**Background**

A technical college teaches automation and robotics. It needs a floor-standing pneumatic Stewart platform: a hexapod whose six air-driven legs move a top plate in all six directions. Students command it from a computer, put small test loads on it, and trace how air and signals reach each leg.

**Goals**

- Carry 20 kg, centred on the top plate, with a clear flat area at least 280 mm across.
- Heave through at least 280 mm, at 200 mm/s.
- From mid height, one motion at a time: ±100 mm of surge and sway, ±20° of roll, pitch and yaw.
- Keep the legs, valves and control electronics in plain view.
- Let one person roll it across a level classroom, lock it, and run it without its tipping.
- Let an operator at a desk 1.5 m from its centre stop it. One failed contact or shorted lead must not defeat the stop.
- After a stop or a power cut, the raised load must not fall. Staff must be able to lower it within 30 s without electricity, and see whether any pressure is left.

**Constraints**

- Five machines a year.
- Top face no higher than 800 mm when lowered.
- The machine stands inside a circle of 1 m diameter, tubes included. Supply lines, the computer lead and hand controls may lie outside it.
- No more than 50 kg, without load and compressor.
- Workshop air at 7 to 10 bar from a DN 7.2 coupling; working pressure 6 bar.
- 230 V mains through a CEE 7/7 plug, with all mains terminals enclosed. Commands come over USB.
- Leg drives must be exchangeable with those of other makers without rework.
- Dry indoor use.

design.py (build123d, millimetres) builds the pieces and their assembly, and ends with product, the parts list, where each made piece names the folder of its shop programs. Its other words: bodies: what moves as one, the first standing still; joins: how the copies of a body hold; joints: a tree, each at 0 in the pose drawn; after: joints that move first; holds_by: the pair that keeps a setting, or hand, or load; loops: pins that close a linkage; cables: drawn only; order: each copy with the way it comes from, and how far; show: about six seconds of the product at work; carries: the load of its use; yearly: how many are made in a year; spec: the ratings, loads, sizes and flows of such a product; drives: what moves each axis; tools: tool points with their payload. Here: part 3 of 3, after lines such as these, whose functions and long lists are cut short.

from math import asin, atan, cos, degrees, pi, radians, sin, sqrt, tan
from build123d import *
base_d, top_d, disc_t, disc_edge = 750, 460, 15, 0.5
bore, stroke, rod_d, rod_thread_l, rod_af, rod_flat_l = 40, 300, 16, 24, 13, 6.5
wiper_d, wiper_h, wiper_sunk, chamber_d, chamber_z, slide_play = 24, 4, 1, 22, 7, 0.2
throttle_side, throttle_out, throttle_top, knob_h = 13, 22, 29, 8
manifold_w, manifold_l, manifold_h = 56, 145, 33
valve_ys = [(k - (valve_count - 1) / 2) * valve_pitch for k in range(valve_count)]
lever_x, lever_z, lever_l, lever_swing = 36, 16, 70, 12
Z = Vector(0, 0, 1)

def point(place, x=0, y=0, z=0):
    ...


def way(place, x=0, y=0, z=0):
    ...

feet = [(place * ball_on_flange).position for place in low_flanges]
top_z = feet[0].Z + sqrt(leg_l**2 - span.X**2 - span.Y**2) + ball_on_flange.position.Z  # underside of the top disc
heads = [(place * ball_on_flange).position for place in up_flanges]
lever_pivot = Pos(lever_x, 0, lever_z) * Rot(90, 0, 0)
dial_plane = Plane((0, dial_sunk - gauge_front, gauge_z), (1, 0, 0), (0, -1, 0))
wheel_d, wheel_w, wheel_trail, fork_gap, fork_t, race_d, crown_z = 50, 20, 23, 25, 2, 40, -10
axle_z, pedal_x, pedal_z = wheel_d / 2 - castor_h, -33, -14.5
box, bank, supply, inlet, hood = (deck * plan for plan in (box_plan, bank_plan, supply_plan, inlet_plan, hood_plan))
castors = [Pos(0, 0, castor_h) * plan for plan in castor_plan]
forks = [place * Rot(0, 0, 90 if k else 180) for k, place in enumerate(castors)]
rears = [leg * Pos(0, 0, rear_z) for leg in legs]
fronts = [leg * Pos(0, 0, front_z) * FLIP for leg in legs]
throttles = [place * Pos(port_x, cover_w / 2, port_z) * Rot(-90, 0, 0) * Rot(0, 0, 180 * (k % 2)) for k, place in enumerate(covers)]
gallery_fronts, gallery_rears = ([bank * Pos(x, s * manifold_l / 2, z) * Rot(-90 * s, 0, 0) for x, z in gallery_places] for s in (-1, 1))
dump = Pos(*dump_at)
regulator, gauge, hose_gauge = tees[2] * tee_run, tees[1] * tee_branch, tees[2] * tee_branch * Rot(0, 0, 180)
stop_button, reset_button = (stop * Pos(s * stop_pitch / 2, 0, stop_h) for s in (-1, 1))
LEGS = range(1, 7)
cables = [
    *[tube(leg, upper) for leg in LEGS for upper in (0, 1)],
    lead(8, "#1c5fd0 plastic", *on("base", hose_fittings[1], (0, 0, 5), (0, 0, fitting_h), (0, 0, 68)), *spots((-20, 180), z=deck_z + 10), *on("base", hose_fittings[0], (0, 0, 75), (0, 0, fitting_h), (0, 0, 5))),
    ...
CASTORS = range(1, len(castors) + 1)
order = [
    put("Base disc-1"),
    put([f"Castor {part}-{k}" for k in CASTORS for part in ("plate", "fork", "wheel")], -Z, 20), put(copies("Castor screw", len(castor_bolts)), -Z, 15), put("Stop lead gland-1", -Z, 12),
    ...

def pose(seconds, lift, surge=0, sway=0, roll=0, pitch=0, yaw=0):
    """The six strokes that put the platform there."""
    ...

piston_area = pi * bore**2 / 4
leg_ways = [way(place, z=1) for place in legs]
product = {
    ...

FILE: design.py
    # All six legs run their whole stroke together; one alone can do so while the others stand at mid stroke. Not every mix of six strokes can be reached. The controller
    # keeps to 100 of surge and sway and 20 degrees of tilt and yaw, where the centre of mass stays 265 inside the castors. Behind it the board's wired travel limit cuts
    # the valves when a leg is, or in 0.3 s will be, about 60 off the mean of its two neighbours. The working range needs 46, and inside the limit no ball passes 41 degrees.
    "joints": [
        *[{"name": f"foot {leg}", "type": "ball", "on": "base", "moves": f"barrel {leg}", "at": foot, "axis": up, "range": [-35, 35]} for leg, foot, up in zip(LEGS, feet, leg_ways)],
        *[{"name": f"leg {leg}", "type": "slide", "on": f"barrel {leg}", "moves": f"rod {leg}", "at": point(front), "axis": up, "range": [0, stroke],
           "after": {f"leg {other}": stroke / 2 for other in LEGS if other != leg}} for leg, front, up in zip(LEGS, fronts, leg_ways)],
        {"name": "head 1", "type": "ball", "on": "rod 1", "moves": "platform", "at": heads[0], "axis": leg_ways[0], "range": [-45, 45]},
        # each castor's pedal locks its swivel and its wheel; it is drawn as part of the fork
        *[{"name": f"swivel {k}", "type": "hinge", "on": "base", "moves": f"castor fork {k}", "at": place.position, "axis": Z} for k, place in zip(CASTORS, castors)],
        *[{"name": f"wheel {k}", "type": "hinge", "on": f"castor fork {k}", "moves": f"castor wheel {k}", "at": point(place, -wheel_trail, 0, axle_z), "axis": way(place, y=1)} for k, place in zip(CASTORS, forks)],
        # the stop's latch and the reset's spring are inside the bought unit
        {"name": "stop", "type": "slide", "on": "base", "moves": "stop button", "at": stop_button.position, "axis": -Z, "range": [0, 5], "holds_by": ["Stop button-1", "Stop box-1"]},
        {"name": "reset", "type": "slide", "on": "base", "moves": "reset button", "at": reset_button.position, "axis": -Z, "range": [0, 4], "holds_by": ["Reset button-1", "Stop box-1"]},
        # the hand valve's spool and centring spring are inside the bought unit
        {"name": "lower or vent", "type": "hinge", "on": "base", "moves": "hand lever", "at": point(dump * lever_pivot), "axis": way(dump, y=1), "range": [-lever_swing, lever_swing], "holds_by": ["Hand lever-1", "Hand valve-1"]},
        {"name": "gauge", "type": "hinge", "on": "base", "moves": "pointer", "at": point(gauge * dial_plane.location), "axis": way(gauge, y=1), "range": [0, 270], "holds_by": "load"},
        {"name": "hose gauge", "type": "hinge", "on": "base", "moves": "hose pointer", "at": point(hose_gauge * dial_plane.location), "axis": way(hose_gauge, y=1), "range": [0, 270], "holds_by": "load"},
    ],
    # the other five heads are the same ball joint as head 1, with the same swing
    "loops": [{"type": "ball", "between": [f"rod {leg}", "platform"], "at": head, "axis": up} for leg, head, up in zip(LEGS, heads, leg_ways) if leg > 1],
    # rated: the piston's push at 6 bar; peak: at the valves' 8 bar. It pulls with the ring round the rod only, 633 and 844 N
    "drives": [{"joint": f"leg {leg}", "by": [f"Barrel-{leg}", f"Piston rod-{leg}"], "rated": round(0.6 * piston_area), "peak": round(0.8 * piston_area), "speed": 200} for leg in LEGS],
    "tools": [{"on": "Top disc-1", "at": [0, 0, top_z + disc_t], "payload_kg": 20}],
    "carries": [{"on": ["Top disc-1"], "newtons": 200}],
    "cables": cables,
    "order": order,
    "show": [pose(1.2, 160), pose(0.9, 160, pitch=18), pose(1, 160, surge=-60, pitch=-18), pose(0.7, 160, sway=-60, roll=18), pose(0.9, 200, yaw=20), pose(0.7, 305), pose(1.5, 0)],
    "spec": {
        "grams": 42400,
        "volts": 230, "watts": 60,
        "loads": [{"in": "Barrel-1", "bar": 10}],
        "flows": [  # the supply gallery as far as the last valve, and a leg's rear port as far as its piston
            {"of": "air", "bar": 6, "in": point(gallery_rears[1], z=-8), "out": point(bank, 0, valve_ys[0], manifold_h - 1), "bore": 4},
            {"of": "air", "bar": 6, "in": point(throttles[0], 0, throttle_out - 2, throttle_side), "out": point(rears[0], z=chamber_z + 1), "bore": 3},
        ],
    },
}
